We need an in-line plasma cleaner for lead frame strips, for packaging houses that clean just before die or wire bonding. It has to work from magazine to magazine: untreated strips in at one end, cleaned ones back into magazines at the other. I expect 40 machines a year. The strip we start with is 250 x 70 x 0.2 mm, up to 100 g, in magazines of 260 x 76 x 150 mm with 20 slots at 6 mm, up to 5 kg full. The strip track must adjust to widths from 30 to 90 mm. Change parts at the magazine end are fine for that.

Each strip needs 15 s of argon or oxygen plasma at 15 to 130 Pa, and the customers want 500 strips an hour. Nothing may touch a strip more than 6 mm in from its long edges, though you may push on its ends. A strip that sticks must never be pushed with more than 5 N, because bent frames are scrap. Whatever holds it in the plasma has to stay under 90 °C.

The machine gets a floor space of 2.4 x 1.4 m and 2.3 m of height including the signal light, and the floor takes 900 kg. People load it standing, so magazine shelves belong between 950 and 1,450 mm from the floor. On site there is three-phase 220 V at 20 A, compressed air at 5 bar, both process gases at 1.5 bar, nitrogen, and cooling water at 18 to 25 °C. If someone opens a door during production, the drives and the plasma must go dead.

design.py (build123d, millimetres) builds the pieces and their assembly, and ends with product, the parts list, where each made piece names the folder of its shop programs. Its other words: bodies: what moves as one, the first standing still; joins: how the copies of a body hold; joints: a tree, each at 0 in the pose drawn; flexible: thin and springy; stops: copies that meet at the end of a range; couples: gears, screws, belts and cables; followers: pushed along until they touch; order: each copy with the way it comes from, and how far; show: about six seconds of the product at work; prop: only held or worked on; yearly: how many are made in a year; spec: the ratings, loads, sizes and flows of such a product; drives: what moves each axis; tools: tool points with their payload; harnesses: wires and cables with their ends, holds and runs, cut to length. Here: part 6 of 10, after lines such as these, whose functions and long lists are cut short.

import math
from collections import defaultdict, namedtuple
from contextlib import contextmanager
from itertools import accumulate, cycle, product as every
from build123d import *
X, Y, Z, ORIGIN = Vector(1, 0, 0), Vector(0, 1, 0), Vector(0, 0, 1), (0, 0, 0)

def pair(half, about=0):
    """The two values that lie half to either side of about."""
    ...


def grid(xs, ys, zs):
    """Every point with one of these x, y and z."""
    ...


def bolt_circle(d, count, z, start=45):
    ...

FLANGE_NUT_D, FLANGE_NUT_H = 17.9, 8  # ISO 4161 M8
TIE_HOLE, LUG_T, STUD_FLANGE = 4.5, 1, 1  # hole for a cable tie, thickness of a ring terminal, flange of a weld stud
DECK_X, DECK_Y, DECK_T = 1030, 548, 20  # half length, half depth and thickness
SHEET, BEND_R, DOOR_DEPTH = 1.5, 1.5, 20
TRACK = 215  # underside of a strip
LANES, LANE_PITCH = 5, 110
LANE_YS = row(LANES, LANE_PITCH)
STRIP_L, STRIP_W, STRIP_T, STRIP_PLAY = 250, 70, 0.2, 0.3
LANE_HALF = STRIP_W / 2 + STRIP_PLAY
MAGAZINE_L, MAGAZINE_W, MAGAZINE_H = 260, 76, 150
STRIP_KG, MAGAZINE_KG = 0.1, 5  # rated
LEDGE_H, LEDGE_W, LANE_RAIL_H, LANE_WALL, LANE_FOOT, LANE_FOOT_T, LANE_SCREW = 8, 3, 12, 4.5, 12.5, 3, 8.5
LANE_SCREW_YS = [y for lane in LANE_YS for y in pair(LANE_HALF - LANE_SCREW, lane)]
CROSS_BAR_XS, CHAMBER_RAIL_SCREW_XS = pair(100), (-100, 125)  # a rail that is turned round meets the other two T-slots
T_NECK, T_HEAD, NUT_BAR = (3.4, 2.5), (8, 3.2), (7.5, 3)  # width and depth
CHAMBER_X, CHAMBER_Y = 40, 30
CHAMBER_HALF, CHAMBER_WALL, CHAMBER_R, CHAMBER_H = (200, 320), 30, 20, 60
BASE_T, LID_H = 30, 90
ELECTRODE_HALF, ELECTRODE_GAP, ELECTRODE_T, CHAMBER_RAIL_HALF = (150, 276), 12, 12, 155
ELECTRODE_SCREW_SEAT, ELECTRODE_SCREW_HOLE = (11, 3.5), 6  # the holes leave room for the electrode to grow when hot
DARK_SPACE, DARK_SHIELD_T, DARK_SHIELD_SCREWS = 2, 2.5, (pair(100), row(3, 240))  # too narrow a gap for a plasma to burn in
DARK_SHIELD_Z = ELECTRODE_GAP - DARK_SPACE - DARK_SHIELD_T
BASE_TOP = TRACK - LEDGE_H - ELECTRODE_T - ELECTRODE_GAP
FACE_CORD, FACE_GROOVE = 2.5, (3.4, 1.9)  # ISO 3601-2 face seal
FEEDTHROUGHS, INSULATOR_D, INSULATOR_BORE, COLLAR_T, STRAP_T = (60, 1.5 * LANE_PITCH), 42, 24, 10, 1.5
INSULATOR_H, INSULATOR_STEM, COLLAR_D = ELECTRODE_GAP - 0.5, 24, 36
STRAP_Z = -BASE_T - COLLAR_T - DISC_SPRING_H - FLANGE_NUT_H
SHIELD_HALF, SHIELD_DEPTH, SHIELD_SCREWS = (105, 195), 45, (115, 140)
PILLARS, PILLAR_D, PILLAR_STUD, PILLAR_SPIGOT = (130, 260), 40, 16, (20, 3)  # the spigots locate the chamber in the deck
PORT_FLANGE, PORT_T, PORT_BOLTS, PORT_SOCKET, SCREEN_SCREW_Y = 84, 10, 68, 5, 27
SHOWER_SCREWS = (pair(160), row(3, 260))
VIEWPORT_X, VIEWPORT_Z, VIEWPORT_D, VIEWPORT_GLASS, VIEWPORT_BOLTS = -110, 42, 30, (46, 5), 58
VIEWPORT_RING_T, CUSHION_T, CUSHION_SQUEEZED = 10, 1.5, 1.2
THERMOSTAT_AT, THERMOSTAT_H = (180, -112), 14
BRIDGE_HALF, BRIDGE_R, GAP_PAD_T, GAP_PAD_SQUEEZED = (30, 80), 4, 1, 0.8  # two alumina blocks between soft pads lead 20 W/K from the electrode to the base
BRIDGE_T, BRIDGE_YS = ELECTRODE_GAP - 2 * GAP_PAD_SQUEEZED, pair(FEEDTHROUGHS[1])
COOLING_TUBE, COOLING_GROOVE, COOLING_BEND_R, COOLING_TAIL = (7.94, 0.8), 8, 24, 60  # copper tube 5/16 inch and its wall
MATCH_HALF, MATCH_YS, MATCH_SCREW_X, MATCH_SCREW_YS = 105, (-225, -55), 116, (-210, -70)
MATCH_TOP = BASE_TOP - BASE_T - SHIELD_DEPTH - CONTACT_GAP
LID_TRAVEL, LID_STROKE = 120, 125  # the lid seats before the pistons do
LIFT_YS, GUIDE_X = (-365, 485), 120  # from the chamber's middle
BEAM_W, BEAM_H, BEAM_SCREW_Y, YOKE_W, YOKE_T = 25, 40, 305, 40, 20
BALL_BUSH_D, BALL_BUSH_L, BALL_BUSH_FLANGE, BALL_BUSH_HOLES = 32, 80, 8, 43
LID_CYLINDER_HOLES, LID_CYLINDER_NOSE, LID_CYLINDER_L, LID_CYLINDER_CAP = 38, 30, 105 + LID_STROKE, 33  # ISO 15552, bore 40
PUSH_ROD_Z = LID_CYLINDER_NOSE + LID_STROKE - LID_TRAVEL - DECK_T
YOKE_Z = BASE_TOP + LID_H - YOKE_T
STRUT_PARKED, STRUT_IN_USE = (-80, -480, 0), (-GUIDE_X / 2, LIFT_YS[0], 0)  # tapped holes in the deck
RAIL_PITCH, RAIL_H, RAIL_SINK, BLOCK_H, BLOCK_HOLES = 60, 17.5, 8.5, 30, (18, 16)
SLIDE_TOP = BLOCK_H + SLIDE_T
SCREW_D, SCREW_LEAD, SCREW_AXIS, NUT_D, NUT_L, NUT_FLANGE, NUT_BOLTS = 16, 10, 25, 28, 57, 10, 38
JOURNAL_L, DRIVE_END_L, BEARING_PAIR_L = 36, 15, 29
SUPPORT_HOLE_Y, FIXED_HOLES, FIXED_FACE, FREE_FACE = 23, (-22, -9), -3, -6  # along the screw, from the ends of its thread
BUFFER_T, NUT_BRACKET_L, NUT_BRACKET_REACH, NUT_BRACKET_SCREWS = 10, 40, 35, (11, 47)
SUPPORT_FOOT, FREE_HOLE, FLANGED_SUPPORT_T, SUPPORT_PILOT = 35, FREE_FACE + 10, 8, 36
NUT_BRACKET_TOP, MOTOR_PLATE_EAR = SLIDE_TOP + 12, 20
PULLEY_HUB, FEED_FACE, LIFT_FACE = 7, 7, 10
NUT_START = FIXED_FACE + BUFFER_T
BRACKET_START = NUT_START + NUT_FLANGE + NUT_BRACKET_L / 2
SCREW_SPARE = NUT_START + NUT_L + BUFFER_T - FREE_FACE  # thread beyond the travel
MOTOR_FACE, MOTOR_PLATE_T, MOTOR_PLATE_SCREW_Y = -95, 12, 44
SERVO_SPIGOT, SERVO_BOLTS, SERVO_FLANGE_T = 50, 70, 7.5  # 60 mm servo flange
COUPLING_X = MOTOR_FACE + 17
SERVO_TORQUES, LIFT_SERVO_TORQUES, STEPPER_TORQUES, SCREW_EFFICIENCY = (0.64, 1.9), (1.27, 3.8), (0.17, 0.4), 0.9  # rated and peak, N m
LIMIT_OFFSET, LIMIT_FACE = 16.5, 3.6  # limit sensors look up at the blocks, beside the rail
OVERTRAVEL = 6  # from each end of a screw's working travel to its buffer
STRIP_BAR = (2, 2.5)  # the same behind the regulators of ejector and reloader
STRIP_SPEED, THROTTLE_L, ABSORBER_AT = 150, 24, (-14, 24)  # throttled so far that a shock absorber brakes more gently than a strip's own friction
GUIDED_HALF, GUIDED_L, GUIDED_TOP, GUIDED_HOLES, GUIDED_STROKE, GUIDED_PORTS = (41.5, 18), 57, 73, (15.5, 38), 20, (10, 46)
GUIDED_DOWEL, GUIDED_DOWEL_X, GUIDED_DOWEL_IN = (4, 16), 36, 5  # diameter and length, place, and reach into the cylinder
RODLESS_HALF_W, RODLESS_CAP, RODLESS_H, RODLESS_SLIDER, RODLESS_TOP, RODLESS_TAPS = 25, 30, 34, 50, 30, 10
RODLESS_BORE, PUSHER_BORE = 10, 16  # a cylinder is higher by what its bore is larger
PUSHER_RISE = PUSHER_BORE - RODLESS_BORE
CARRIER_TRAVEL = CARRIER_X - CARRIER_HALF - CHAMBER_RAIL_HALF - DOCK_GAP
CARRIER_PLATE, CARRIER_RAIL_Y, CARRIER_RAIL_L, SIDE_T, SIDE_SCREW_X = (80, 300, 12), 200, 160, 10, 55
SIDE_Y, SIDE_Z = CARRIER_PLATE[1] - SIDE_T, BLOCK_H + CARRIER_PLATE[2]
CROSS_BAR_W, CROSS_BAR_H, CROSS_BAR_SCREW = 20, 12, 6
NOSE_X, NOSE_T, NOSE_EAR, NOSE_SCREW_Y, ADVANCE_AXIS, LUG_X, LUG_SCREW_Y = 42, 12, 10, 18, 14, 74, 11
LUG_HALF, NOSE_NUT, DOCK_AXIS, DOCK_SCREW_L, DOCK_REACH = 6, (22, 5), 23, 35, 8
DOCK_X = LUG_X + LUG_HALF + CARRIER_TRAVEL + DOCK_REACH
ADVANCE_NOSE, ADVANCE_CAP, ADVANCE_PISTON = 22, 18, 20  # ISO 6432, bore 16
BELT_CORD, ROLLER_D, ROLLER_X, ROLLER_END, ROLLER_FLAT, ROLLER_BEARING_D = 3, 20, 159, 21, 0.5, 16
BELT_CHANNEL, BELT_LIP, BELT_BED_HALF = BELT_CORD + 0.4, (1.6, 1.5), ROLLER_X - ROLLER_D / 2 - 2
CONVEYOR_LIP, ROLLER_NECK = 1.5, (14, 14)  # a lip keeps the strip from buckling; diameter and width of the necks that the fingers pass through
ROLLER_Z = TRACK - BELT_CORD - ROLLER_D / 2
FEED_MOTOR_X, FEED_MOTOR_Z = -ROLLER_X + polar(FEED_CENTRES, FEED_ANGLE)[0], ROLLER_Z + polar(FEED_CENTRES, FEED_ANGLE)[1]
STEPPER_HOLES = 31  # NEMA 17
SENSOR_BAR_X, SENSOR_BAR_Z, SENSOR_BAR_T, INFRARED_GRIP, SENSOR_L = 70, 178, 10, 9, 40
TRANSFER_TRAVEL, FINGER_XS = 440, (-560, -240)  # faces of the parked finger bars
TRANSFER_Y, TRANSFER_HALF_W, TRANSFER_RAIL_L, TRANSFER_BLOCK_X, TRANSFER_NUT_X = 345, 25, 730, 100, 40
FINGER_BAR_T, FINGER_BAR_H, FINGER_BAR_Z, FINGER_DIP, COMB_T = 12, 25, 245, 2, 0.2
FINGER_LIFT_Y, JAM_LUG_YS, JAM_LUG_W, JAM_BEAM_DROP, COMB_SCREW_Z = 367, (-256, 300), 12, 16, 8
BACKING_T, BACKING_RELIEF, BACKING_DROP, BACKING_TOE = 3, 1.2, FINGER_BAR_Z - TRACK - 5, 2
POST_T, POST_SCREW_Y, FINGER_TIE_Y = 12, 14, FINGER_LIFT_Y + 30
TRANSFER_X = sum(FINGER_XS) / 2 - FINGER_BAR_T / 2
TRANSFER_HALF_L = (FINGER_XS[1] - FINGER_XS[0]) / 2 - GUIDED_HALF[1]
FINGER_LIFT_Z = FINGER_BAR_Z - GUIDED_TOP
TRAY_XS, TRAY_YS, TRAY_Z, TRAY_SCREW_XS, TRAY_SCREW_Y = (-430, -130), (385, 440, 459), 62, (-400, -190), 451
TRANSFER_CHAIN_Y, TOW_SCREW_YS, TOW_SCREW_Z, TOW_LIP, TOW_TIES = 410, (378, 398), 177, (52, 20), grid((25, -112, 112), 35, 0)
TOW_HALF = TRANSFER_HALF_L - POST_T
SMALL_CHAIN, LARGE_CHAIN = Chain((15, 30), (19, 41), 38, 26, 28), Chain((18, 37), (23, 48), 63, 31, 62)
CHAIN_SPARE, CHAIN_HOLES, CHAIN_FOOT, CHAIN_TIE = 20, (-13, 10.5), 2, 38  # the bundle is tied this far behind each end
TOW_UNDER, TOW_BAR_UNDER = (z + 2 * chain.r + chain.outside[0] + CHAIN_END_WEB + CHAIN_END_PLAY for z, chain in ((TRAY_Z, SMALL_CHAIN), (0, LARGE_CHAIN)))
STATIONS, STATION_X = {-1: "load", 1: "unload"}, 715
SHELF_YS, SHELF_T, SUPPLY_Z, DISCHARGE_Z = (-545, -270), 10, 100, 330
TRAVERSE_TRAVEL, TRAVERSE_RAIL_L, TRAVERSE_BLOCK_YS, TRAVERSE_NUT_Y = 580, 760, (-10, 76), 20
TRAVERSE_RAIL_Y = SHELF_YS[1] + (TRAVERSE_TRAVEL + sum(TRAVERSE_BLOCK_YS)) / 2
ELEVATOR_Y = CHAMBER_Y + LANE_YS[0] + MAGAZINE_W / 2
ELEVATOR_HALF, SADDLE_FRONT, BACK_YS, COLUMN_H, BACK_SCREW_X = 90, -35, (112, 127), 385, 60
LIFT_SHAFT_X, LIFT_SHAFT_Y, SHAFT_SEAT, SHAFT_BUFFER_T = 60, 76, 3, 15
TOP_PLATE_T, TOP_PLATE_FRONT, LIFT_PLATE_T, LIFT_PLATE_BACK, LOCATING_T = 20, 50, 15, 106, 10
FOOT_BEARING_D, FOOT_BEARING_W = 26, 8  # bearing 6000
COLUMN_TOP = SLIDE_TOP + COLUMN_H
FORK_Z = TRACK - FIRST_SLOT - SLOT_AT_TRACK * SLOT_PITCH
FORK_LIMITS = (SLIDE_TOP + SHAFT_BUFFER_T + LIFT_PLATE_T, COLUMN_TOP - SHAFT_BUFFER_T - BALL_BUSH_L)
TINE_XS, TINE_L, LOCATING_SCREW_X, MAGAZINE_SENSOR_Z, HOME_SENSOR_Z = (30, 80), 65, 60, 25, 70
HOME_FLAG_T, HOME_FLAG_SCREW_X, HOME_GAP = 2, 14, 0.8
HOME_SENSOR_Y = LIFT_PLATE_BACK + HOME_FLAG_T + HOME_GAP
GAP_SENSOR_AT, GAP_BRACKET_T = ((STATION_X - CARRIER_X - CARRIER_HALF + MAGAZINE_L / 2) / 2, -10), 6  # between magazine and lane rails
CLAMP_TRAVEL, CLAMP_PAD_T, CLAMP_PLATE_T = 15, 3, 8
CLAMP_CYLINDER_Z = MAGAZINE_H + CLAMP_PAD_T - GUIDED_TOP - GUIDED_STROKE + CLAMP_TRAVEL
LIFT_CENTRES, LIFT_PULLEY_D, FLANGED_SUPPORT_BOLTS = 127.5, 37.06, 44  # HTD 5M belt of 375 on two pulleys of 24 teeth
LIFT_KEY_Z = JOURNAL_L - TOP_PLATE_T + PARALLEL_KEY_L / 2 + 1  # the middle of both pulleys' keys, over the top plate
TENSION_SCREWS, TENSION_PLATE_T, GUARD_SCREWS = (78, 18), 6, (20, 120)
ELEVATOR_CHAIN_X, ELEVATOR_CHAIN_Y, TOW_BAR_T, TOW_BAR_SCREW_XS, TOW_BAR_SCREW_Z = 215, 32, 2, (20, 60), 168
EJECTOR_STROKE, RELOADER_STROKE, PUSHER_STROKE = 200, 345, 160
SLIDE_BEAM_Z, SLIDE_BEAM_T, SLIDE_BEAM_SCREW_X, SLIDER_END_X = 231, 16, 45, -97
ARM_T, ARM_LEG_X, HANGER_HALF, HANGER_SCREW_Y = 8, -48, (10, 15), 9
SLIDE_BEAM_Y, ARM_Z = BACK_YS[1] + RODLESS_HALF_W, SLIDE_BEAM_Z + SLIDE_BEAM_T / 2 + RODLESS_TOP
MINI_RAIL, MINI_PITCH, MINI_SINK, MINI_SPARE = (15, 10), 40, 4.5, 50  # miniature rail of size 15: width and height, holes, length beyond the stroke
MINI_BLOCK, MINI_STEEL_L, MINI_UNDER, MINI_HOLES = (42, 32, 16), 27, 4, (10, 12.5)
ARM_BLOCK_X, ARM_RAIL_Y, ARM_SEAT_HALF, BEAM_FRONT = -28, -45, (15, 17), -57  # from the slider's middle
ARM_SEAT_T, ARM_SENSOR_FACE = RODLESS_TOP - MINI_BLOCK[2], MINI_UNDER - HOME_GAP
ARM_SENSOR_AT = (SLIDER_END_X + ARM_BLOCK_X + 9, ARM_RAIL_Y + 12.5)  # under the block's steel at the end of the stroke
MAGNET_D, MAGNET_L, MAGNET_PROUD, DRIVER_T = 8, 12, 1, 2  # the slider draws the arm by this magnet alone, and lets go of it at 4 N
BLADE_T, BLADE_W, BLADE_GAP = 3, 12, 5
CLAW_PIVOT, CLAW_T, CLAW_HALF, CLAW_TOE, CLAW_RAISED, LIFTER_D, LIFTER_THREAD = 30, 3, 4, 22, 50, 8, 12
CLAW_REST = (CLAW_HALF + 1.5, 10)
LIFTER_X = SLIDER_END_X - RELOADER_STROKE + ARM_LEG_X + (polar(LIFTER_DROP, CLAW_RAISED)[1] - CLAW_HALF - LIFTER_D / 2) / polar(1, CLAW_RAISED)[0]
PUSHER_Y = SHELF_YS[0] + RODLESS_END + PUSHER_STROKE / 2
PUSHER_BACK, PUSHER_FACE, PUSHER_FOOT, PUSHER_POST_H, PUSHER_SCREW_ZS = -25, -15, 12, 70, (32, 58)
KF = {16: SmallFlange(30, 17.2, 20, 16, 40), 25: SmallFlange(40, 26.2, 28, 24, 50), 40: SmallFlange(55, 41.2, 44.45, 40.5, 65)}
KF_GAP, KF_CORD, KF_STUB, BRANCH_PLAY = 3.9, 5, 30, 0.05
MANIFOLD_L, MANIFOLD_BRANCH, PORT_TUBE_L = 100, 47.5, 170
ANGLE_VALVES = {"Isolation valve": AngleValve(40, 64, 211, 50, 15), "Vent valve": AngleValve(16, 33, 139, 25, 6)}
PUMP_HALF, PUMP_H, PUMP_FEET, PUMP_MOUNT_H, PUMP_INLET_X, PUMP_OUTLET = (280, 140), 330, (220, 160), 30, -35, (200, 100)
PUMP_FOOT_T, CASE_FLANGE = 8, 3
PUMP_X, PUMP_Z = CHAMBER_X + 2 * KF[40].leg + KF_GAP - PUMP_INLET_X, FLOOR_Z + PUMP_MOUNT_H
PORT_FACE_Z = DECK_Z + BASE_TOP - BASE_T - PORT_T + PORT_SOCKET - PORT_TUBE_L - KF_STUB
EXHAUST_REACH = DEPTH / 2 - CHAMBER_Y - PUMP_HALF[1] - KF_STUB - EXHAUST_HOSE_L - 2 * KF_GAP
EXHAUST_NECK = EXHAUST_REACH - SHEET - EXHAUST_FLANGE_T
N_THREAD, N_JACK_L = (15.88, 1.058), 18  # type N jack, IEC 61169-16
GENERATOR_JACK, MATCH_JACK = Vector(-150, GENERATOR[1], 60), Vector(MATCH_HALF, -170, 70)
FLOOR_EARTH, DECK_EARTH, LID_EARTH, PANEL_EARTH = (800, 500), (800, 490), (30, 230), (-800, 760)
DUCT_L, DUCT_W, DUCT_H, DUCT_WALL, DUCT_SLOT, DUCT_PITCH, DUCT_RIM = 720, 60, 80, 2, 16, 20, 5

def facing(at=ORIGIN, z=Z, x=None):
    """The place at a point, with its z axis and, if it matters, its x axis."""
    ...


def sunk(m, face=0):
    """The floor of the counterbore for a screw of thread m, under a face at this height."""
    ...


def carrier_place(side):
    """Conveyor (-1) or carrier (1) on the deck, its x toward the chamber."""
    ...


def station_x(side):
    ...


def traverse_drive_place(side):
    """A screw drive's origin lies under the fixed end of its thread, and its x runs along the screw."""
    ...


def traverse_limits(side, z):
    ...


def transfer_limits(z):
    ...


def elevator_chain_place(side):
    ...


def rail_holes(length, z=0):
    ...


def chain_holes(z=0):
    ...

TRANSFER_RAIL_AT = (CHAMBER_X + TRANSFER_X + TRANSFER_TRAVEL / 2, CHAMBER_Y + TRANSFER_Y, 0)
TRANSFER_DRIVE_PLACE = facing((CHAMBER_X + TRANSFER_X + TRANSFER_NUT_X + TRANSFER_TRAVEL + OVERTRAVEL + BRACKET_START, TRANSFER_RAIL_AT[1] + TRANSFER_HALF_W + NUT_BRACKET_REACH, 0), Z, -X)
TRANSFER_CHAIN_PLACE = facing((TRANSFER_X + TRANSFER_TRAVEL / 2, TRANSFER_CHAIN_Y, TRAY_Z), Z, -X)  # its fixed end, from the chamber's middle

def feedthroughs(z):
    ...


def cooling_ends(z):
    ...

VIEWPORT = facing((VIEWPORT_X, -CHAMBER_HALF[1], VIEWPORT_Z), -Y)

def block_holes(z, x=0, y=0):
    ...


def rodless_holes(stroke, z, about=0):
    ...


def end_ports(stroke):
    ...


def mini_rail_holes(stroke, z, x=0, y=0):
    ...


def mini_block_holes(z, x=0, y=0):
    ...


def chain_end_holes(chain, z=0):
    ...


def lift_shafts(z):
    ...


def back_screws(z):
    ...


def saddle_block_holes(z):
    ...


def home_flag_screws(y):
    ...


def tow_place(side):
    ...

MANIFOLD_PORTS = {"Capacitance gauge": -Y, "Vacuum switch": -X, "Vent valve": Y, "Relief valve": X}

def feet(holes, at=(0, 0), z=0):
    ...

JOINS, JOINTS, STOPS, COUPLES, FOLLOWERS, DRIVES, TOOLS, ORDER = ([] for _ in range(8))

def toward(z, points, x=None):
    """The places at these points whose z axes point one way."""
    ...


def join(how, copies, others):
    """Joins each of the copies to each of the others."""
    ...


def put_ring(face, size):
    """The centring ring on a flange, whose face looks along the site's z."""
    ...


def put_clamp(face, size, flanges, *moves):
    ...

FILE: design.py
def couple_on(face, size, flange, piece, *moves):
    """Clamps a piece to a flange, and gives its copy."""
    put_ring(face, size)
    copy, = face.fit(piece, [(0, 0, KF_GAP)], Z, 20, *moves)
    if valve := ANGLE_VALVES.get(piece):
        stem = face.at((0, 0, KF_GAP)).joint(piece.lower(), "slide", Z, (0, valve.lift))
        stem.air_drive(copy, stem.also(piece.replace("valve", "poppet")), valve.piston, 60, (0, valve.lift))
    put_clamp(face, size, [flange, copy], *moves)
    return copy


def fit_vacuum_line(machine):
    pump, leg = machine.at((PUMP_X, CHAMBER_Y, PUMP_Z)), KF[40].leg
    pump.fit("Pump mount", grid(*map(pair, PUMP_FEET), -PUMP_MOUNT_H))
    case = pump.put("Dry pump", way=[Z * 10, -Y * 850])
    for y in pair(PUMP_FEET[1]):
        pump.screws(8, 16, grid(pair(PUMP_FEET[0]), y, PUMP_FOOT_T))
    port = machine.at(facing((CHAMBER_X, CHAMBER_Y, PORT_FACE_Z), -Z))
    put_ring(port, 40)
    with port.at((0, 0, KF_GAP + MANIFOLD_L / 2)).aside("manifold", Z * 250) as manifold:
        tube = manifold.put("Manifold tube", facing(z=-Z))
        flanges = [manifold.put("Large weld flange", facing(end * (MANIFOLD_L / 2), -end), end * 30) for end in (-Z, Z)]
        join("weld", flanges, tube)
        for piece, way in MANIFOLD_PORTS.items():
            branch = manifold.at(facing(z=-Z) * facing(way * MANIFOLD_BRANCH, way))
            stub = branch.put("Small weld flange", facing(z=-Z), Z * 30)
            join("weld", stub, tube)
            couple_on(branch, 16, stub, piece)
    put_clamp(port, 40, ["Large weld flange-1", flanges[0]], X * 200)
    face = port.at((0, 0, KF_GAP + MANIFOLD_L))
    valve = couple_on(face, 40, flanges[1], "Isolation valve", X * 200, Z * 30)
    face = face.at(facing((leg, 0, KF_GAP + leg), X, Z))
    elbow = couple_on(face, 40, valve, "Pump elbow")
    ends = face.at(facing((leg, 0, KF_GAP + leg), X, Z)), pump.at((PUMP_INLET_X, 0, PUMP_H + KF_STUB))
    for end in ends:
        put_ring(end, 40)
    hose = ends[1].put("Pump hose", (0, 0, KF_GAP), -Y * 700)
    for end, flange in zip(ends, (elbow, case)):
        put_clamp(end, 40, [flange, hose])
    couple_on(pump.at(facing((PUMP_OUTLET[0], PUMP_HALF[1] + KF_STUB, PUMP_OUTLET[1]), Y)), 25, case, "Exhaust hose")


def fit_exhaust_port(panel):
    """The site lies on the panel's face."""
    hose = panel.at(facing((0, 0, -EXHAUST_REACH - KF_GAP), Z, Y))
    put_ring(hose, 25)
    put_clamp(hose, 25, ["Exhaust hose-1", panel.put("Exhaust port", (0, 0, EXHAUST_NECK - EXHAUST_REACH))], Z * 100)


# ======================================== Fitting the chamber ========================================


def put_lanes(bed, rail):
    """Two rails for each lane; the bed's origin lies in the middle of the face that they stand on."""
    bed.put(rail, [facing((0, lane - hand * LANE_HALF, 0), Z, X * hand) for lane in LANE_YS for hand in (1, -1)], Z * 40)


def fit_chamber_base(chamber):
    seated = FACE_GROOVE[1] - FACE_CORD / 2  # an O-ring's middle, inside the mouth of its groove
    with chamber.at((0, 0, BASE_TOP)).aside("chamber base", Z * 850) as base:
        floor = base.put("Chamber base")
        base.put("Lid seal", way=Z * 20)
        join("glue", base.put("RF gasket", way=Z * 20), floor)
        base.put("Port screen")
        base.screws(3, 6, grid(0, pair(SCREEN_SCREW_Y), 1), head="Vented")
        base.put("Insulator seal", feedthroughs(-seated))
        base.put("Insulator", feedthroughs(0))
        base.put("Stud seal", feedthroughs(INSULATOR_H - seated))
        base.put("RF stud", feedthroughs(INSULATOR_H))
        lower = base.put("Gap pad", grid(0, BRIDGE_YS, GAP_PAD_SQUEEZED - GAP_PAD_T))
        bridges = base.put("Heat bridge", grid(0, BRIDGE_YS, GAP_PAD_SQUEEZED))
        for bridge, *pads in zip(bridges, lower, base.put("Gap pad", grid(0, BRIDGE_YS, GAP_PAD_SQUEEZED + BRIDGE_T))):
            join("glue", pads, bridge)
        base.put("Shield spacer", grid(*DARK_SHIELD_SCREWS, 0))
        base.put("Dark space shield", (0, 0, DARK_SHIELD_Z))
        base.fit("Vented countersunk screw", grid(*DARK_SHIELD_SCREWS, DARK_SHIELD_Z + DARK_SHIELD_T))
        under = base.at((0, 0, -BASE_T))
        with under.aside("pump port", -Z * 30) as port:
            flange = port.put("Port flange")
            tube = port.put("Port tube", (0, 0, PORT_SOCKET - PORT_T - PORT_TUBE_L), -Z * 30)
            join("weld", tube, [flange, port.put("Large weld flange", (0, 0, PORT_SOCKET - PORT_T - PORT_TUBE_L - KF_STUB), -Z * 30)])
            port.put("Port seal", (0, 0, -seated))
        under.screws(6, 20, bolt_circle(PORT_BOLTS, 4, -PORT_T), -Z)
        join("press", base.put("Insulator collar", feedthroughs(-BASE_T), -Z * 220), floor)
        base.fit("Disc spring", feedthroughs(-BASE_T - COLLAR_T), -Z)
        base.fit("Flange nut", feedthroughs(STRAP_Z + FLANGE_NUT_H), -Z)
        with base.at((0, 0, STRAP_Z)).aside("RF feed", -Z * 220) as feed:
            feed.put("RF strap")
            feed.put("RF plug", (0, -FEEDTHROUGHS[1], -STRAP_T), -Z * 30)
            feed.buttons(5, 10, [(0, -FEEDTHROUGHS[1], 0)])
        base.fit("Flange nut", feedthroughs(STRAP_Z - STRAP_T), -Z)
        coil = base.put("Cooling tube", way=-Z * 220)
        join("glue", coil, floor)
        join("crimp", under.put("Water union", cooling_ends(-COOLING_TAIL), -Z * 30), coil)
        under.put("RF shield", way=-Z * 220)
        under.buttons(4, 10, grid(*map(pair, SHIELD_SCREWS), -SHEET), -Z)
        under.fit("Thermostat", [(*THERMOSTAT_AT, 0)], -Z)
        base.put("Pillar", grid(*map(pair, PILLARS), -BASE_TOP), -Z * 240)
        bars = [(hand * x, hand * (LANE_SCREW - LANE_HALF)) for hand, x in every((1, -1), CHAMBER_RAIL_SCREW_XS)]
        with base.at((0, 0, ELECTRODE_GAP + ELECTRODE_T)).aside("electrode", Z * 100) as bed:
            bed.put("Electrode", (0, 0, -ELECTRODE_T))
            bed.put("Nut bar", feet(bars, z=-T_NECK[1]), -Y * 620)
            put_lanes(bed, "Chamber rail")
            bed.buttons(3, 8, [hole for lane in LANE_YS for hole in feet(bars, (0, lane), LANE_FOOT_T)])
        base.screws(5, 12, feedthroughs(ELECTRODE_GAP + ELECTRODE_T - ELECTRODE_SCREW_SEAT[1]), head="Vented")
    chamber.fit("Cap screw M10x35", grid(*map(pair, PILLARS), -DECK_T), -Z, 37, Y * DUCT_W, -Z * (DUCT_H + 50))
    with chamber.aside("matching network", [-Z * 280, X * 200, -Y * 600]) as bench:
        network = bench.put("Matching network")
        join("glue", bench.put("Contact ring", (0, -FEEDTHROUGHS[1], MATCH_TOP)), network)
    chamber.buttons(5, 10, grid(pair(MATCH_SCREW_X), MATCH_SCREW_YS, -DECK_T - CASE_FLANGE), -Z)
    chamber.fit("Coax plug", [MATCH_JACK + X * N_JACK_L], X)


def fit_lid(chamber):
    lid, rods = chamber.joint("lid", "slide", Z, (0, LID_TRAVEL), (GUIDE_X, LIFT_YS[0], BALL_BUSH_L / 2)), pair(GUIDE_X)
    for y in LIFT_YS:
        cylinder = chamber.put("Lid cylinder", (0, y, -DECK_T), [-Z * 80, Y * math.copysign(400, y)])
        piston = lid.also("Lid piston", (0, y, PUSH_ROD_Z))
        chamber.screws(6, 25, grid(pair(LID_CYLINDER_HOLES / 2), pair(LID_CYLINDER_HOLES / 2, y), sunk(6)))
    lid.air_drive(cylinder, piston, 40, 150, [LID_TRAVEL], len(LIFT_YS))
    chamber.put("Ball bush", grid(rods, LIFT_YS, 0), Z * 800)
    chamber.screws(5, 20, grid([x for rod_x in rods for x in pair(BALL_BUSH_HOLES / 2, rod_x)], LIFT_YS, BALL_BUSH_FLANGE))
    with lid.at((0, 0, BASE_TOP)).aside("lid", Z * 600) as bench:
        lid.stop(0, bench.put("Chamber lid"), "Chamber base-1")
        bench.put("Shower plate", (0, 0, CHAMBER_H), -Z * 100)
        bench.screws(4, 10, grid(*SHOWER_SCREWS, CHAMBER_H), -Z, "Vented")
        bench.put("Lid gas fitting", (0, 0, LID_H))
        bench.buttons(5, 10, [(*LID_EARTH, LID_H + LUG_T)])
        viewport = bench.at(VIEWPORT)
        viewport.put("Viewport seal", (0, 0, FACE_CORD / 2 - FACE_GROOVE[1]))
        viewport.put("Viewport glass")
        viewport.put("Viewport cushion", (0, 0, VIEWPORT_GLASS[1]))
        viewport.put("Viewport ring")
        viewport.screws(4, 16, bolt_circle(VIEWPORT_BOLTS, 3, VIEWPORT_RING_T, 90))
    lid.put("Push rod", grid(0, LIFT_YS, PUSH_ROD_Z), Z * 800)
    lid.put("Guide rod", grid(rods, LIFT_YS, YOKE_Z + SHAFT_SEAT), Z * 900)
    lid.put("Lid yoke", grid(0, LIFT_YS, YOKE_Z), Z * 550)
    lid.screws(8, 35, grid(0, LIFT_YS, YOKE_Z + YOKE_T))
    lid.put("Lid beam", grid(rods, 0, YOKE_Z + YOKE_T), Z * 550)
    lid.screws(8, 65, grid(rods, LIFT_YS, sunk(8, YOKE_Z + YOKE_T + BEAM_H)))
    lid.screws(8, 50, grid(rods, pair(BEAM_SCREW_Y), sunk(8, YOKE_Z + YOKE_T + BEAM_H)))
    chamber.fit("Lid strut", [STRUT_PARKED])


# ======================================== Fitting the strip handling ========================================

LID_OPEN, OVER_DISCHARGE = {"lid": LID_TRAVEL}, DISCHARGE_Z + 3 - FORK_Z
LIES_IN_TRACK = {"lifts_off": True, "comes_out": True}
MAGAZINE_FEED = PUSHER_STROKE - 5  # the pusher has stroke to spare
WAITING_Y = SHELF_YS[1] - MAGAZINE_W / 2 - MAGAZINE_FEED
# The transfer's travel at which the outfeed fingers meet the treated strips, the infeed fingers meet the fresh ones, and these are home
FRESH_X = FINGER_XS[1] - 1 - STRIP_L / 2
MEETS_TREATED, MEETS_FRESH, PUSH_END = (x - STRIP_L / 2 - COMB_T - finger for x, finger in ((0, FINGER_XS[1]), (FRESH_X + CARRIER_TRAVEL, FINGER_XS[0]), (0, FINGER_XS[0])))
PUSHED_OUT, RELOADED = PUSH_END - MEETS_TREATED, STATION_X + SLIDER_END_X + ARM_LEG_X + CLAW_TOE + STRIP_L / 2


def fit_rail(bed, piece, length, slide, block_xs):
    bed.put(piece)
    bed.screws(5, 20, rail_holes(length, RAIL_H - RAIL_SINK))
    nipples_outward = [facing((x, 0, 0), Z, way) for x, way in zip(block_xs, (-X, X))]
    bed.riding(slide).put("Rail block", nipples_outward, -X * (length / 2 + max(block_xs) + 50))


def fit_servo(face, rotor, piece):
    """Gives the motor's case and shaft."""
    case = face.put(f"{piece} case", way=-Z * 50)
    shaft = face.riding(rotor).also(f"{piece} shaft")
    face.screws(5, 16, bolt_circle(SERVO_BOLTS, 4, -SERVO_FLANGE_T), -Z)
    return case, shaft


def screw_force(torque):
    return round(2 * math.pi * SCREW_EFFICIENCY * torque / (SCREW_LEAD / 1000))


def fit_screw_drive(bed, piece, slide, limits, sense, hand):
    """Ball screw, supports and servo beside a slide, whose joint runs with (1) or against (-1) the bed's x; hand is the slide's side."""
    near, far = limits[::sense]
    thread, nut_x = abs(far - near) + SCREW_SPARE, NUT_START + abs(near)
    bracket = facing((BRACKET_START + abs(near), 0, 0), Z, X * hand)
    rotor = bed.joint(f"{slide.body} screw", "hinge", -X * sense, at=(FIXED_FACE - 12.5, 0, SCREW_AXIS))

    def along(x, way=X):
        return facing((x, 0, SCREW_AXIS), way)

    with bed.aside(f"{slide.body} drive", Z * 57) as bench:
        turning, sliding = bench.riding(rotor), bench.riding(slide)
        screw = turning.put(piece, along(0))
        nut = sliding.also("Ball nut", facing((nut_x, 0, SCREW_AXIS), X, Y * -hand))  # its nipple looks away from the slide
        sliding.put("Nut bracket", bracket, X * thread)
        sliding.at(along(nut_x)).screws(5, 20, bolt_circle(NUT_BOLTS, 4, 0), -Z)
        for end, kind, x, out, face in ((near, "Fixed", 0, -X, FIXED_FACE), (far, "Free", thread, X, FREE_FACE)):
            buffer = bench.put("Screw buffer", along(x + face, -out), out * 80)
            join("glue", buffer, bench.put(f"{kind} support", (x, 0, 0), out * 80))
            join("press", turning.also(f"{kind} bearing", along(x, out)), screw)
            slide.stop(end, nut, buffer)
        turning.put("Lock nut", along(-BEARING_PAIR_L, -X), -X * 40)
        coupling = turning.put("Coupling", along(COUPLING_X), -X * 40)
        bench.put("Motor plate", (MOTOR_FACE, 0, 0), -X * 40)
        case, shaft = fit_servo(bench.at(along(MOTOR_FACE) * Rot(0, 0, 180)), rotor, "Servo")  # sockets down, through the deck
        join("clamp", coupling, [screw, shaft])
    bed.screws(6, 50, grid((*FIXED_HOLES, thread + FREE_HOLE), pair(SUPPORT_HOLE_Y), SUPPORT_FOOT))
    bed.screws(5, 30, grid(MOTOR_FACE + MOTOR_PLATE_T / 2, pair(MOTOR_PLATE_SCREW_Y), MOTOR_PLATE_EAR))
    bed.riding(slide).at(bracket).screws(6, 20, grid(pair(NUT_BRACKET_SCREWS[0]), NUT_BRACKET_SCREWS[1], sunk(6, NUT_BRACKET_TOP)))
    COUPLES.append({"follows": rotor.body, "drive": slide.body, "ratio": 360 / SCREW_LEAD, "between": [screw, nut], "unit": True})
    slide.drive(case, shaft, *map(screw_force, SERVO_TORQUES), 500)


def fit_pulley(hub, piece, bore, m, length, flat=0):
    pulley = hub.put(piece, way=Z * 40)
    hub.screws(m, length, [(bore / 2 - flat + length, 0, PULLEY_HUB / 2)], X, "Set")
    return pulley


def fit_guided_cylinder(seat, slide, extended):
    """The seat's -y face lies on its post; gives the cylinder and its piston."""
    cylinder = seat.put("Guided cylinder", way=Y * 50)
    piston = seat.riding(slide).also("Guided piston", (0, 0, GUIDED_TOP + extended))
    seat.screws(5, 40, grid(pair(GUIDED_HOLES[0]), sunk(5, GUIDED_HALF[1]), GUIDED_HOLES[1]), Y)
    return cylinder, piston


def fit_chain_end(seat, piece, chain, t):
    """The seat lies under a sheet of thickness t."""
    seat.put(piece, way=-Z * 30)
    seat.buttons(4, 6, chain_end_holes(chain, t))

def fit_feed_drive(bench, driven, idle, rollers):
    face = bench.at(facing((FEED_MOTOR_X, SIDE_Y, FEED_MOTOR_Z), Y))
    rotor, hub_y = face.joint("belt motor", "hinge", Z), SIDE_T + 1
    driven.drive(face.put("Stepper case", way=[-Z * 30, -X * 100]), rotor.also("Stepper shaft"), *STEPPER_TORQUES, 900)
    face.screws(3, 14, grid(pair(STEPPER_HOLES / 2), pair(STEPPER_HOLES / 2), SIDE_T))
    hubs = rotor.at((0, 0, hub_y)), driven.at(facing((-ROLLER_X, SIDE_Y + hub_y, ROLLER_Z), Y, Z))
    pulleys = [fit_pulley(hub, "Feed pulley", 5, 3, 5, ROLLER_FLAT) for hub in hubs]
    run = Vector(FEED_MOTOR_X + ROLLER_X, 0, FEED_MOTOR_Z - ROLLER_Z)
    belt = bench.put("Feed belt", facing((-ROLLER_X, SIDE_Y + hub_y + PULLEY_HUB + 1 + FEED_FACE / 2, ROLLER_Z), Y, run), None, in_place="wound")
    COUPLES.append({"follows": rotor.body, "drive": driven.body, "between": pulleys, "belt": belt})
    belts = bench.put("Lane belt", grid(0, [y for lane in LANE_YS for y in pair(LANE_HALF - CONVEYOR_LIP - BELT_CHANNEL / 2, lane)], ROLLER_Z), None, in_place="wound")
    COUPLES.append({"follows": idle.body, "drive": driven.body, "between": rollers[::-1], "belt": belts[0]})


def fit_carrier(deck, side):
    """The conveyor (-1) and the carrier (1) advance to bridge the chamber's rim."""
    bed, conveyor = deck.at(carrier_place(side)), side < 0
    name = "conveyor" if conveyor else "carrier"
    carriage = bed.joint(name, "slide", X, (0, CARRIER_TRAVEL), (0, CARRIER_RAIL_Y, RAIL_H / 2), after=LID_OPEN)
    for y in pair(CARRIER_RAIL_Y):
        fit_rail(bed.at((CARRIER_TRAVEL / 2, y, 0)), "Advance rail", CARRIER_RAIL_L, carriage, [-CARRIER_TRAVEL / 2])
    with bed.at((NOSE_X, 0, 0)).aside(f"{name} cylinder", Z * 200) as bench:
        bench.put("Nose bracket")
        cylinder = bench.put("Advance cylinder", facing((0, 0, ADVANCE_AXIS), X), -X * 60)
        piston = bench.riding(carriage).also("Advance piston", facing((ADVANCE_NOSE, 0, ADVANCE_AXIS), X))
        bench.fit("Nose nut", [(NOSE_T, 0, ADVANCE_AXIS)], X)
        bench.riding(carriage).fit("Rod nut", [(LUG_X - LUG_HALF - NOSE_X, 0, ADVANCE_AXIS)], -X, -30)
        lug = bench.riding(carriage).put("Advance lug", (LUG_X - NOSE_X, 0, 0), X * 30)
    with bed.at((DOCK_X, 0, 0)).aside(f"{name} stop", Z * 200) as bench:
        bench.put("Dock bracket")
        stop, = bench.screws(8, DOCK_SCREW_L, [(DOCK_SCREW_L - DOCK_REACH, 0, DOCK_AXIS)], X, "Set")
        bench.fit("Nut M8", [(NOSE_T, 0, DOCK_AXIS)], X)
    bed.screws(5, 20, grid([x + NOSE_T / 2 for x in (NOSE_X, DOCK_X)], pair(NOSE_SCREW_Y), NOSE_EAR))
    carriage.air_drive(cylinder, piston, 16, 200, [0])
    carriage.stop(CARRIER_TRAVEL, lug, stop)
    with carriage.aside(name, Z * 300) as bench:
        top = bench.at((0, 0, TRACK - LEDGE_H))
        top.put("Cross bar", grid(CROSS_BAR_XS, 0, 0))
        put_lanes(top, f"{name.capitalize()} rail")
        top.screws(3, 16, grid(CROSS_BAR_XS, LANE_SCREW_YS, -CROSS_BAR_H), -Z)
        downstream = bench.at(facing((-side * SENSOR_BAR_X, 0, SENSOR_BAR_Z), Z, X * -side))
        downstream.put("Sensor bar", way=-Z * 50)
        downstream.put("Infrared sensor", grid(0, LANE_YS, INFRARED_GRIP - SENSOR_BAR_T / 2), -Z * 30)
        if conveyor:
            turning = [bench.joint(body, "hinge", Y, at=(x, SIDE_Y, ROLLER_Z)) for body, x in zip(("belts", "idle roller"), pair(ROLLER_X))]
            rollers = [site.put(piece, facing((x, 0, ROLLER_Z), Y), -Z * 50) for site, piece, x in zip(turning, ("Drive roller", "Idle roller"), pair(ROLLER_X))]
        for out in (-Y, Y):
            rings = []
            if conveyor:
                for site, barrel, x in zip(turning, rollers, pair(ROLLER_X)):
                    seat = facing((x, out.Y * SIDE_Y, ROLLER_Z), out)
                    rings.append(bench.put("Roller bearing outer", seat, out * 40))
                    join("press", site.also("Roller bearing inner", seat), barrel)
            join("press", rings, bench.put(f"{name.capitalize()} side", out * (SIDE_Y + SIDE_T / 2), out * 50))
            ends = grid(CROSS_BAR_XS, 0, TRACK - LEDGE_H - CROSS_BAR_SCREW) + [(-side * SENSOR_BAR_X, 0, SENSOR_BAR_Z)]
            bench.at(out * (SIDE_Y + SIDE_T)).screws(4, 20, ends, out)
        bench.put("Carrier plate", (0, 0, BLOCK_H), -Z * 50)
        bench.screws(4, 20, grid(pair(SIDE_SCREW_X), pair(SIDE_Y + SIDE_T / 2), BLOCK_H), -Z)
        if conveyor:
            fit_feed_drive(bench, *turning, rollers)
    carriage.screws(5, 12, [hole for y in pair(CARRIER_RAIL_Y) for hole in block_holes(sunk(5, SIDE_Z), y=y)])
    carriage.screws(4, 16, grid(LUG_X, pair(LUG_SCREW_Y), sunk(4, SIDE_Z)))


def fit_transfer(deck, chamber):
    bed, limits = chamber.at((TRANSFER_X, TRANSFER_Y, 0)), (-OVERTRAVEL, TRANSFER_TRAVEL + OVERTRAVEL)
    carriage = bed.joint("transfer", "slide", X, limits, (TRANSFER_BLOCK_X, 0, RAIL_H / 2), after=LID_OPEN)
    deck.put("Limit sensor", transfer_limits(LIMIT_FACE), -Z * 30)
    fit_rail(deck.at(TRANSFER_RAIL_AT), "Transfer rail", TRANSFER_RAIL_L, carriage, pair(TRANSFER_BLOCK_X, -TRANSFER_TRAVEL / 2))
    lifts = []
    with carriage.aside("transfer carriage", Z * 300) as bench:
        bench.put("Transfer carriage", (0, 0, BLOCK_H))
        posts = bench.put("Finger post", grid(pair(TRANSFER_HALF_L - POST_T / 2), 0, SLIDE_TOP))
        bench.screws(5, 20, grid(pair(TRANSFER_HALF_L - POST_T / 2), pair(POST_SCREW_Y), BLOCK_H - sunk(5)), -Z)
        for name, end, post in zip(("infeed fingers", "outfeed fingers"), (-1, 1), posts):
            seat = bench.at(facing((end * (TRANSFER_HALF_L + GUIDED_HALF[1]), FINGER_LIFT_Y - TRANSFER_Y, FINGER_LIFT_Z), Z, Y * -end))
            join("press", seat.fit("Cylinder dowel", grid(pair(GUIDED_DOWEL_X), GUIDED_DOWEL_IN - GUIDED_DOWEL[1] - GUIDED_HALF[1], GUIDED_HOLES[1]), Y), post)
            lifts.append(seat.joint(name, "slide", Z, (-GUIDED_STROKE, 0), (0, 0, GUIDED_L / 2)))
            lifts[-1].air_drive(*fit_guided_cylinder(seat, lifts[-1], GUIDED_STROKE), 20, 100, (-GUIDED_STROKE, 0))
    carriage.screws(5, 16, [hole for x in pair(TRANSFER_BLOCK_X) for hole in block_holes(sunk(5, SLIDE_TOP), x)])
    fit_screw_drive(deck.at(TRANSFER_DRIVE_PLACE), "Transfer screw", carriage, limits, -1, 1)
    chamber.put("Chain tray", way=[Y * 30, Z * 300])
    chamber.buttons(4, 10, grid(TRAY_SCREW_XS, TRAY_SCREW_Y, SHEET))
    chain = chamber.at(TRANSFER_CHAIN_PLACE)
    chain.put("Transfer chain", way=[-Y * 30, Z * 300])
    chain.buttons(3, 5, chain_holes(CHAIN_FOOT))
    posts = chamber.riding(carriage).at((TRANSFER_X, 0, 0))
    posts.put("Tow bracket", (0, TRANSFER_CHAIN_Y, TOW_UNDER), Z * 200)
    for out in (-X, X):
        posts.buttons(4, 10, grid(out.X * (TOW_HALF - SHEET), TOW_SCREW_YS, TOW_SCREW_Z), -out)
    fit_chain_end(posts.at(facing((0, TRANSFER_CHAIN_Y, TOW_UNDER), Z, -X)), "Transfer chain end", SMALL_CHAIN, SHEET)
    for lift, x in zip(lifts, FINGER_XS):
        bar = chamber.riding(lift).at((x - FINGER_BAR_T / 2, 0, FINGER_BAR_Z + GUIDED_STROKE))
        with bar.aside(lift.body, Z * 100) as bench:
            bench.put("Finger bar")
            comb = bench.put("Finger comb", (FINGER_BAR_T / 2, 0, 0), X * 30)
            bench.put("Comb backing", (FINGER_BAR_T / 2 + COMB_T, 0, 0), X * 30)
            bench.screws(3, 10, grid(FINGER_BAR_T / 2 + COMB_T + BACKING_T, LANE_YS, COMB_SCREW_Z), X, "Countersunk")
            for y, way in zip(JAM_LUG_YS, (Y, -Y)):
                bench.put("Jam sensor", facing((0, y, -JAM_BEAM_DROP), way), -way * 120)
        bar.screws(5, 25, grid(0, pair(GUIDED_HOLES[0], FINGER_LIFT_Y), sunk(5, FINGER_BAR_H)))
        bar.tool(comb, (FINGER_BAR_T / 2, 0, TRACK - FINGER_BAR_Z), LANES * STRIP_KG)


def fit_strip_slide(column, side):
    """The ejector (-1) or the reloader (1), on its beam behind an elevator's column. On a strip that sticks the slider leaves the arm behind, which the overload sensor reports."""
    name, stroke = ("ejector", EJECTOR_STROKE) if side < 0 else ("reloader", RELOADER_STROKE)
    bed = column.at((SLIDER_END_X - stroke / 2, SLIDE_BEAM_Y, SLIDE_BEAM_Z + SLIDE_BEAM_T / 2))
    slider = bed.at((-stroke / 2, 0, 0)).joint(name, "slide", X, (0, stroke), (0, 0, 9))
    slider.air_drive(bed.put(f"{name.capitalize()} cylinder", way=Y * 80), slider.also("Rodless slider"), RODLESS_BORE, STRIP_SPEED, (0, stroke), bars=STRIP_BAR)
    bed.screws(5, 40, rodless_holes(stroke, RODLESS_H - 3))
    bed.fit("Throttle", end_ports(stroke), X)
    track, seat = bed.at((ARM_BLOCK_X, ARM_RAIL_Y, 0)), slider.at((ARM_BLOCK_X, ARM_RAIL_Y, MINI_BLOCK[2]))
    track.put(f"{name.capitalize()} rail")
    block = seat.also("Arm block", (0, 0, -MINI_BLOCK[2]))
    covered, *holes = mini_rail_holes(stroke, MINI_RAIL[1] - MINI_SINK)
    track.screws(3, 12, holes)
    track.put("Cap screw M3x12", covered, Z * 30, aside={block: [MINI_PITCH, 0, 0]})
    column.at((0, SLIDE_BEAM_Y, SLIDE_BEAM_Z + SLIDE_BEAM_T / 2)).put("Overload sensor", facing((*ARM_SENSOR_AT, ARM_SENSOR_FACE), Z, Y), -Z * 30)
    with seat.aside(f"{name} magnet", Z * 100) as bench:
        holder = bench.put("Arm seat")
        magnet, = bench.fit("Overload magnet", [(ARM_SEAT_HALF[0] + MAGNET_PROUD - MAGNET_L, 0, ARM_SEAT_T / 2)], X)
        join("glue", magnet, holder)
    arm = slider.at((0, 0, RODLESS_TOP))
    arm.put("Slide arm")
    seat.screws(3, 25, mini_block_holes(ARM_SEAT_T + ARM_T))
    join("magnet", magnet, arm.put("Arm driver"))
    arm.buttons(4, 8, grid(pair(RODLESS_TAPS), 0, DRIVER_T))
    hanger = arm.at((ARM_LEG_X, -SLIDE_BEAM_Y - MAGAZINE_W / 2, 0))
    with hanger.aside(f"{name} head", -Y * 100) as head:
        if side < 0:
            head.put("Blade hanger")
            blade = head.at((0, 0, TRACK - ARM_Z))
            blade.tool(blade.put("Ejector blade", way=-Z * 30), ORIGIN, STRIP_KG)
            blade.buttons(4, 10, grid(0, pair(HANGER_SCREW_Y), -BLADE_T / 2), -Z)
        else:
            pivot = head.at((0, 0, TRACK + CLAW_PIVOT - ARM_Z))
            fork = pivot.put("Claw hanger")
            swinging = pivot.joint("claw", "hinge", Y, (0, CLAW_RAISED))
            claw = swinging.put("Claw", Rot(0, -CLAW_RAISED, 0), -Z * 40)
            pins = [pivot.put(piece, facing((x, -HANGER_HALF[1], z), Y), -Y * 40) for piece, (x, z) in (("Claw pivot", (0, 0)), ("Claw rest pin", CLAW_REST))]
            join("press", pins, fork)
            swinging.stop(CLAW_RAISED, claw, pins[1])
    hanger.screws(4, 16, grid(0, pair(HANGER_SCREW_Y), ARM_T))
    if side > 0:
        lifter, = column.fit("Claw lifter", [(LIFTER_X, SLIDE_BEAM_Y + BEAM_FRONT, SLIDE_BEAM_Z)], -Y, 220)
        FOLLOWERS.append({"joint": "claw", "between": [claw, lifter], "toward": 1})


def fit_fork(fork, name):
    """The locating plate with its sensor and the magazine clamp."""
    with fork.aside(f"{name} clamp", Z * 400) as bench:
        bench.put("Locating plate")
        bench.put("Infrared sensor", facing((0, LOCATING_T - INFRARED_GRIP, MAGAZINE_SENSOR_Z), -Y), Y * 30)
        seat = bench.at((0, LOCATING_T + GUIDED_HALF[1], CLAMP_CYLINDER_Z))
        clamp = seat.joint(f"{name} clamp", "slide", Z, (0, CLAMP_TRAVEL), (0, 0, GUIDED_L / 2))
        clamp.air_drive(*fit_guided_cylinder(seat, clamp, GUIDED_STROKE - CLAMP_TRAVEL), 20, 100, [CLAMP_TRAVEL])
        jaw = bench.riding(clamp).at((0, 0, MAGAZINE_H + CLAMP_PAD_T))
        jaw_plate = jaw.put("Clamp plate")
        jaw.screws(5, 16, grid(pair(GUIDED_HOLES[0]), LOCATING_T + GUIDED_HALF[1], CLAMP_PLATE_T))
        pad = jaw.put("Clamp pad", (0, -MAGAZINE_W / 2, -CLAMP_PAD_T), -Y * 100)
        join("glue", pad, jaw_plate)
    fork.screws(5, 20, grid(pair(LOCATING_SCREW_X), LOCATING_T / 2, -LIFT_PLATE_T - sunk(5)), -Z)
    return clamp, pad


def fit_lift_drive(top, name, rotor, screw):
    """The screw's top bearing, the belt and the brake motor; the site lies on the top plate, on the screw's axis."""
    top.put("Flanged support")
    join("press", top.riding(rotor).also("Flanged bearing", (0, 0, -TOP_PLATE_T)), screw)
    top.screws(4, 16, bolt_circle(FLANGED_SUPPORT_BOLTS, 4, FLANGED_SUPPORT_T))
    top.riding(rotor).put("Lock nut", (0, 0, BEARING_PAIR_L - TOP_PLATE_T))
    face, hub = top.at((LIFT_CENTRES, 0, 0)), facing((0, 0, JOURNAL_L - TOP_PLATE_T), Z, Y)
    motor = face.joint(f"{name} lift motor", "hinge", -Z)
    with face.aside(motor.body, Z * 200) as bench:
        bench.put("Tension plate")
        servo = fit_servo(bench, motor, "Lift servo")
    top.screws(6, 16, grid(TENSION_SCREWS[0], pair(TENSION_SCREWS[1]), TENSION_PLATE_T))
    motor.put("Motor key", (0, 0, LIFT_KEY_Z), -X * 20)
    top.riding(rotor).put("Screw key", (0, 0, LIFT_KEY_Z), -X * 20)
    pulleys = [fit_pulley(motor.at(hub), "Motor pulley", 14, 4, 6), fit_pulley(top.riding(rotor).at(hub), "Screw pulley", 10, 4, 6)]
    belt = top.put("Lift belt", hub.position + Z * (PULLEY_HUB + 1 + LIFT_FACE / 2), None, in_place="wound")
    COUPLES.append({"follows": motor.body, "drive": rotor.body, "between": pulleys, "belt": belt})
    guard = top.at((0, -LIFT_SHAFT_Y, 0))
    guard.put("Belt guard")
    guard.buttons(4, 10, grid(pair(GUARD_SCREWS[0]), GUARD_SCREWS[1], SHEET))
    return servo


def fit_gap_sensor(saddle, side):
    (y, x), (eye_x, eye_y) = NUT_BRACKET_SCREWS, GAP_SENSOR_AT
    with saddle.aside(f"{STATIONS[side]} gap sensor", [Z * 10, -Y * 150]) as bench:
        bench.put("Gap bracket", facing((0, 0, GAP_BRACKET_T / 2), Z * -side, X * -side))
        bench.put("Gap sensor", facing((-side * eye_x, eye_y, INFRARED_GRIP), Z, Y), -Z * 30)
    saddle.screws(6, 16, grid(-side * (ELEVATOR_HALF + NUT_BRACKET_REACH - x), pair(y, TRAVERSE_NUT_Y), GAP_BRACKET_T))


def fit_elevator(deck, side):
    name, bed, axis = STATIONS[side], deck.at((station_x(side), ELEVATOR_Y, 0)), Pos(0, LIFT_SHAFT_Y)
    limits, heights = [SHELF_YS[1] + y - ELEVATOR_Y for y in (-OVERTRAVEL, TRAVERSE_TRAVEL + OVERTRAVEL)], [z - FORK_Z for z in FORK_LIMITS]
    elevator = bed.joint(f"{name} traverse", "slide", Y, limits, (0, TRAVERSE_BLOCK_YS[0], RAIL_H / 2), after={f"{name} lift": OVER_DISCHARGE})
    deck.put("Limit sensor", traverse_limits(side, LIMIT_FACE), [-Z * 30, X * 150])
    fit_rail(deck.at(facing((station_x(side), TRAVERSE_RAIL_Y, 0), Z, Y)), "Traverse rail", TRAVERSE_RAIL_L, elevator, [ELEVATOR_Y + y - TRAVERSE_RAIL_Y for y in TRAVERSE_BLOCK_YS])
    with elevator.aside(f"{name} column", [Z * 30, X * (900 * side)]) as bench:
        saddle = bench.put("Saddle", (0, 0, BLOCK_H))
        rotor = bench.joint(f"{name} lift screw", "hinge", -Z, at=(0, LIFT_SHAFT_Y, COLUMN_TOP + 15))
        bench.put("Foot bearing outer", (0, LIFT_SHAFT_Y, SLIDE_TOP - FOOT_BEARING_W))
        foot = rotor.also("Foot bearing inner", (0, LIFT_SHAFT_Y, SLIDE_TOP - FOOT_BEARING_W))
        bench.put("Column plate", (0, BACK_YS[0], SLIDE_TOP))
        bench.screws(6, 30, back_screws(BLOCK_H), -Z)
        bench.put("Ejector beam" if side < 0 else "Reloader beam", (0, SLIDE_BEAM_Y, SLIDE_BEAM_Z), Y * 50)
        bench.screws(6, 20, grid(pair(SLIDE_BEAM_SCREW_X), BACK_YS[0] - sunk(6), SLIDE_BEAM_Z), -Y)
        bench.put("Home sensor", facing((0, HOME_SENSOR_Y, HOME_SENSOR_Z), -Y), Y * 80)
        bench.put("Lift shaft", lift_shafts(SLIDE_TOP - SHAFT_SEAT), Z * 400)
        bench.screws(8, 30, lift_shafts(BLOCK_H), -Z)
        lower = bench.put("Shaft buffer", lift_shafts(SLIDE_TOP), Z * 400)
        join("glue", lower, saddle)
        fit_strip_slide(bench, side)
    elevator.screws(5, 16, saddle_block_holes(sunk(5, SLIDE_TOP)))
    fit_gap_sensor(elevator.at((0, 0, SLIDE_TOP)), side)
    fork = elevator.at((0, 0, FORK_Z)).joint(f"{name} lift", "slide", Z, heights, (LIFT_SHAFT_X, LIFT_SHAFT_Y, BALL_BUSH_L / 2))
    with fork.aside(f"{name} fork", Z * 300) as bench:
        lift_plate = bench.put("Lift plate")
        bench.put("Home flag", (0, LIFT_PLATE_BACK, 0), Y * 30)
        bench.buttons(3, 8, home_flag_screws(LIFT_PLATE_BACK + HOME_FLAG_T), Y)
        bushes = bench.put("Ball bush", toward(Z, lift_shafts(0), Y))
        bench.screws(5, 20, grid(pair(LIFT_SHAFT_X), pair(BALL_BUSH_HOLES / 2, LIFT_SHAFT_Y), BALL_BUSH_FLANGE))
        screw = bench.riding(rotor).put("Lift screw", facing((0, LIFT_SHAFT_Y, COLUMN_TOP - FORK_Z), -Z), Z * 240)
        nut = bench.also("Ball nut", axis)
        bench.at(axis).screws(5, 20, bolt_circle(NUT_BOLTS, 4, NUT_FLANGE))
        clamp, pad = fit_fork(bench, name)
    join("press", foot, screw)
    upper = elevator.put("Shaft buffer", lift_shafts(COLUMN_TOP - SHAFT_BUFFER_T))
    join("glue", upper, elevator.put("Top plate", (0, 0, COLUMN_TOP)))
    top = elevator.at((0, 0, COLUMN_TOP + TOP_PLATE_T))
    top.screws(8, 25, lift_shafts(sunk(8)))
    top.screws(6, 25, back_screws(sunk(6)))
    fork.drive(*fit_lift_drive(top.at(axis), name, rotor, screw), *map(screw_force, LIFT_SERVO_TORQUES), 250, brake=True)
    COUPLES.append({"follows": rotor.body, "drive": fork.body, "ratio": 360 / SCREW_LEAD, "between": [screw, nut], "unit": True})
    fork.stop(heights[0], lift_plate, lower[0])
    fork.stop(heights[1], bushes[0], upper[0])
    fork.tool(lift_plate, (0, -MAGAZINE_W / 2, 0), MAGAZINE_KG)
    fit_screw_drive(deck.at(traverse_drive_place(side)), "Traverse screw", elevator, limits, 1, side)
    chain = deck.at(elevator_chain_place(side))
    chain.put("Elevator chain", way=Y * (300 * side))
    chain.buttons(4, 10, chain_holes(CHAIN_FOOT))
    elevator.put(f"{name.capitalize()} tow bar", way=Y * 700)
    elevator.buttons(4, 10, grid([side * x for x in TOW_BAR_SCREW_XS], BACK_YS[1] + TOW_BAR_T, TOW_BAR_SCREW_Z), Y)
    fit_chain_end(elevator.at(tow_place(side)), "Elevator chain end", LARGE_CHAIN, TOW_BAR_T)
    with fork.at((0, -MAGAZINE_W / 2, 0)).aside(f"{name} magazine", -Y * 500) as bench:
        magazine = bench.put("Magazine")
        if side < 0:
            free = LID_OPEN | {"treated strip 1": PUSHED_OUT, "fresh strip 1": -FRESH_X}
            bench.at((0, 0, TRACK - FORK_Z)).joint("next strip", "slide", X, (0, STATION_X + FRESH_X), after=free, **LIES_IN_TRACK).put("Strip", way=X * 300)
    join("rests", magazine, lift_plate)
    clamp.stop(0, pad, magazine)


def fit_pusher(shelf, name):
    """Hangs under the supply shelf; the site lies on the shelf's top, on the magazines' middle line."""
    bed = shelf.at(facing((0, PUSHER_Y, -SHELF_T - RODLESS_H - PUSHER_RISE), Z, Y))
    slider = bed.at((-PUSHER_STROKE / 2, 0, 0)).joint(f"{name} pusher", "slide", X, (0, PUSHER_STROKE), (0, 0, 9 + PUSHER_RISE / 2))
    slider.air_drive(bed.put("Pusher cylinder", way=-Z * 50), slider.also("Pusher slider"), PUSHER_BORE, 100, (0, PUSHER_STROKE))
    bed.screws(5, 45, rodless_holes(PUSHER_STROKE, 3), -Z)
    post = slider.at((0, 0, RODLESS_TOP + PUSHER_RISE))
    post.put("Pusher post")
    post.screws(4, 16, grid(pair(RODLESS_TAPS), 0, sunk(4, PUSHER_FOOT)))
    post.put("Pusher plate", (PUSHER_FACE, 0, 0))
    post.screws(4, 14, grid(PUSHER_BACK, 0, PUSHER_SCREW_ZS), -X)
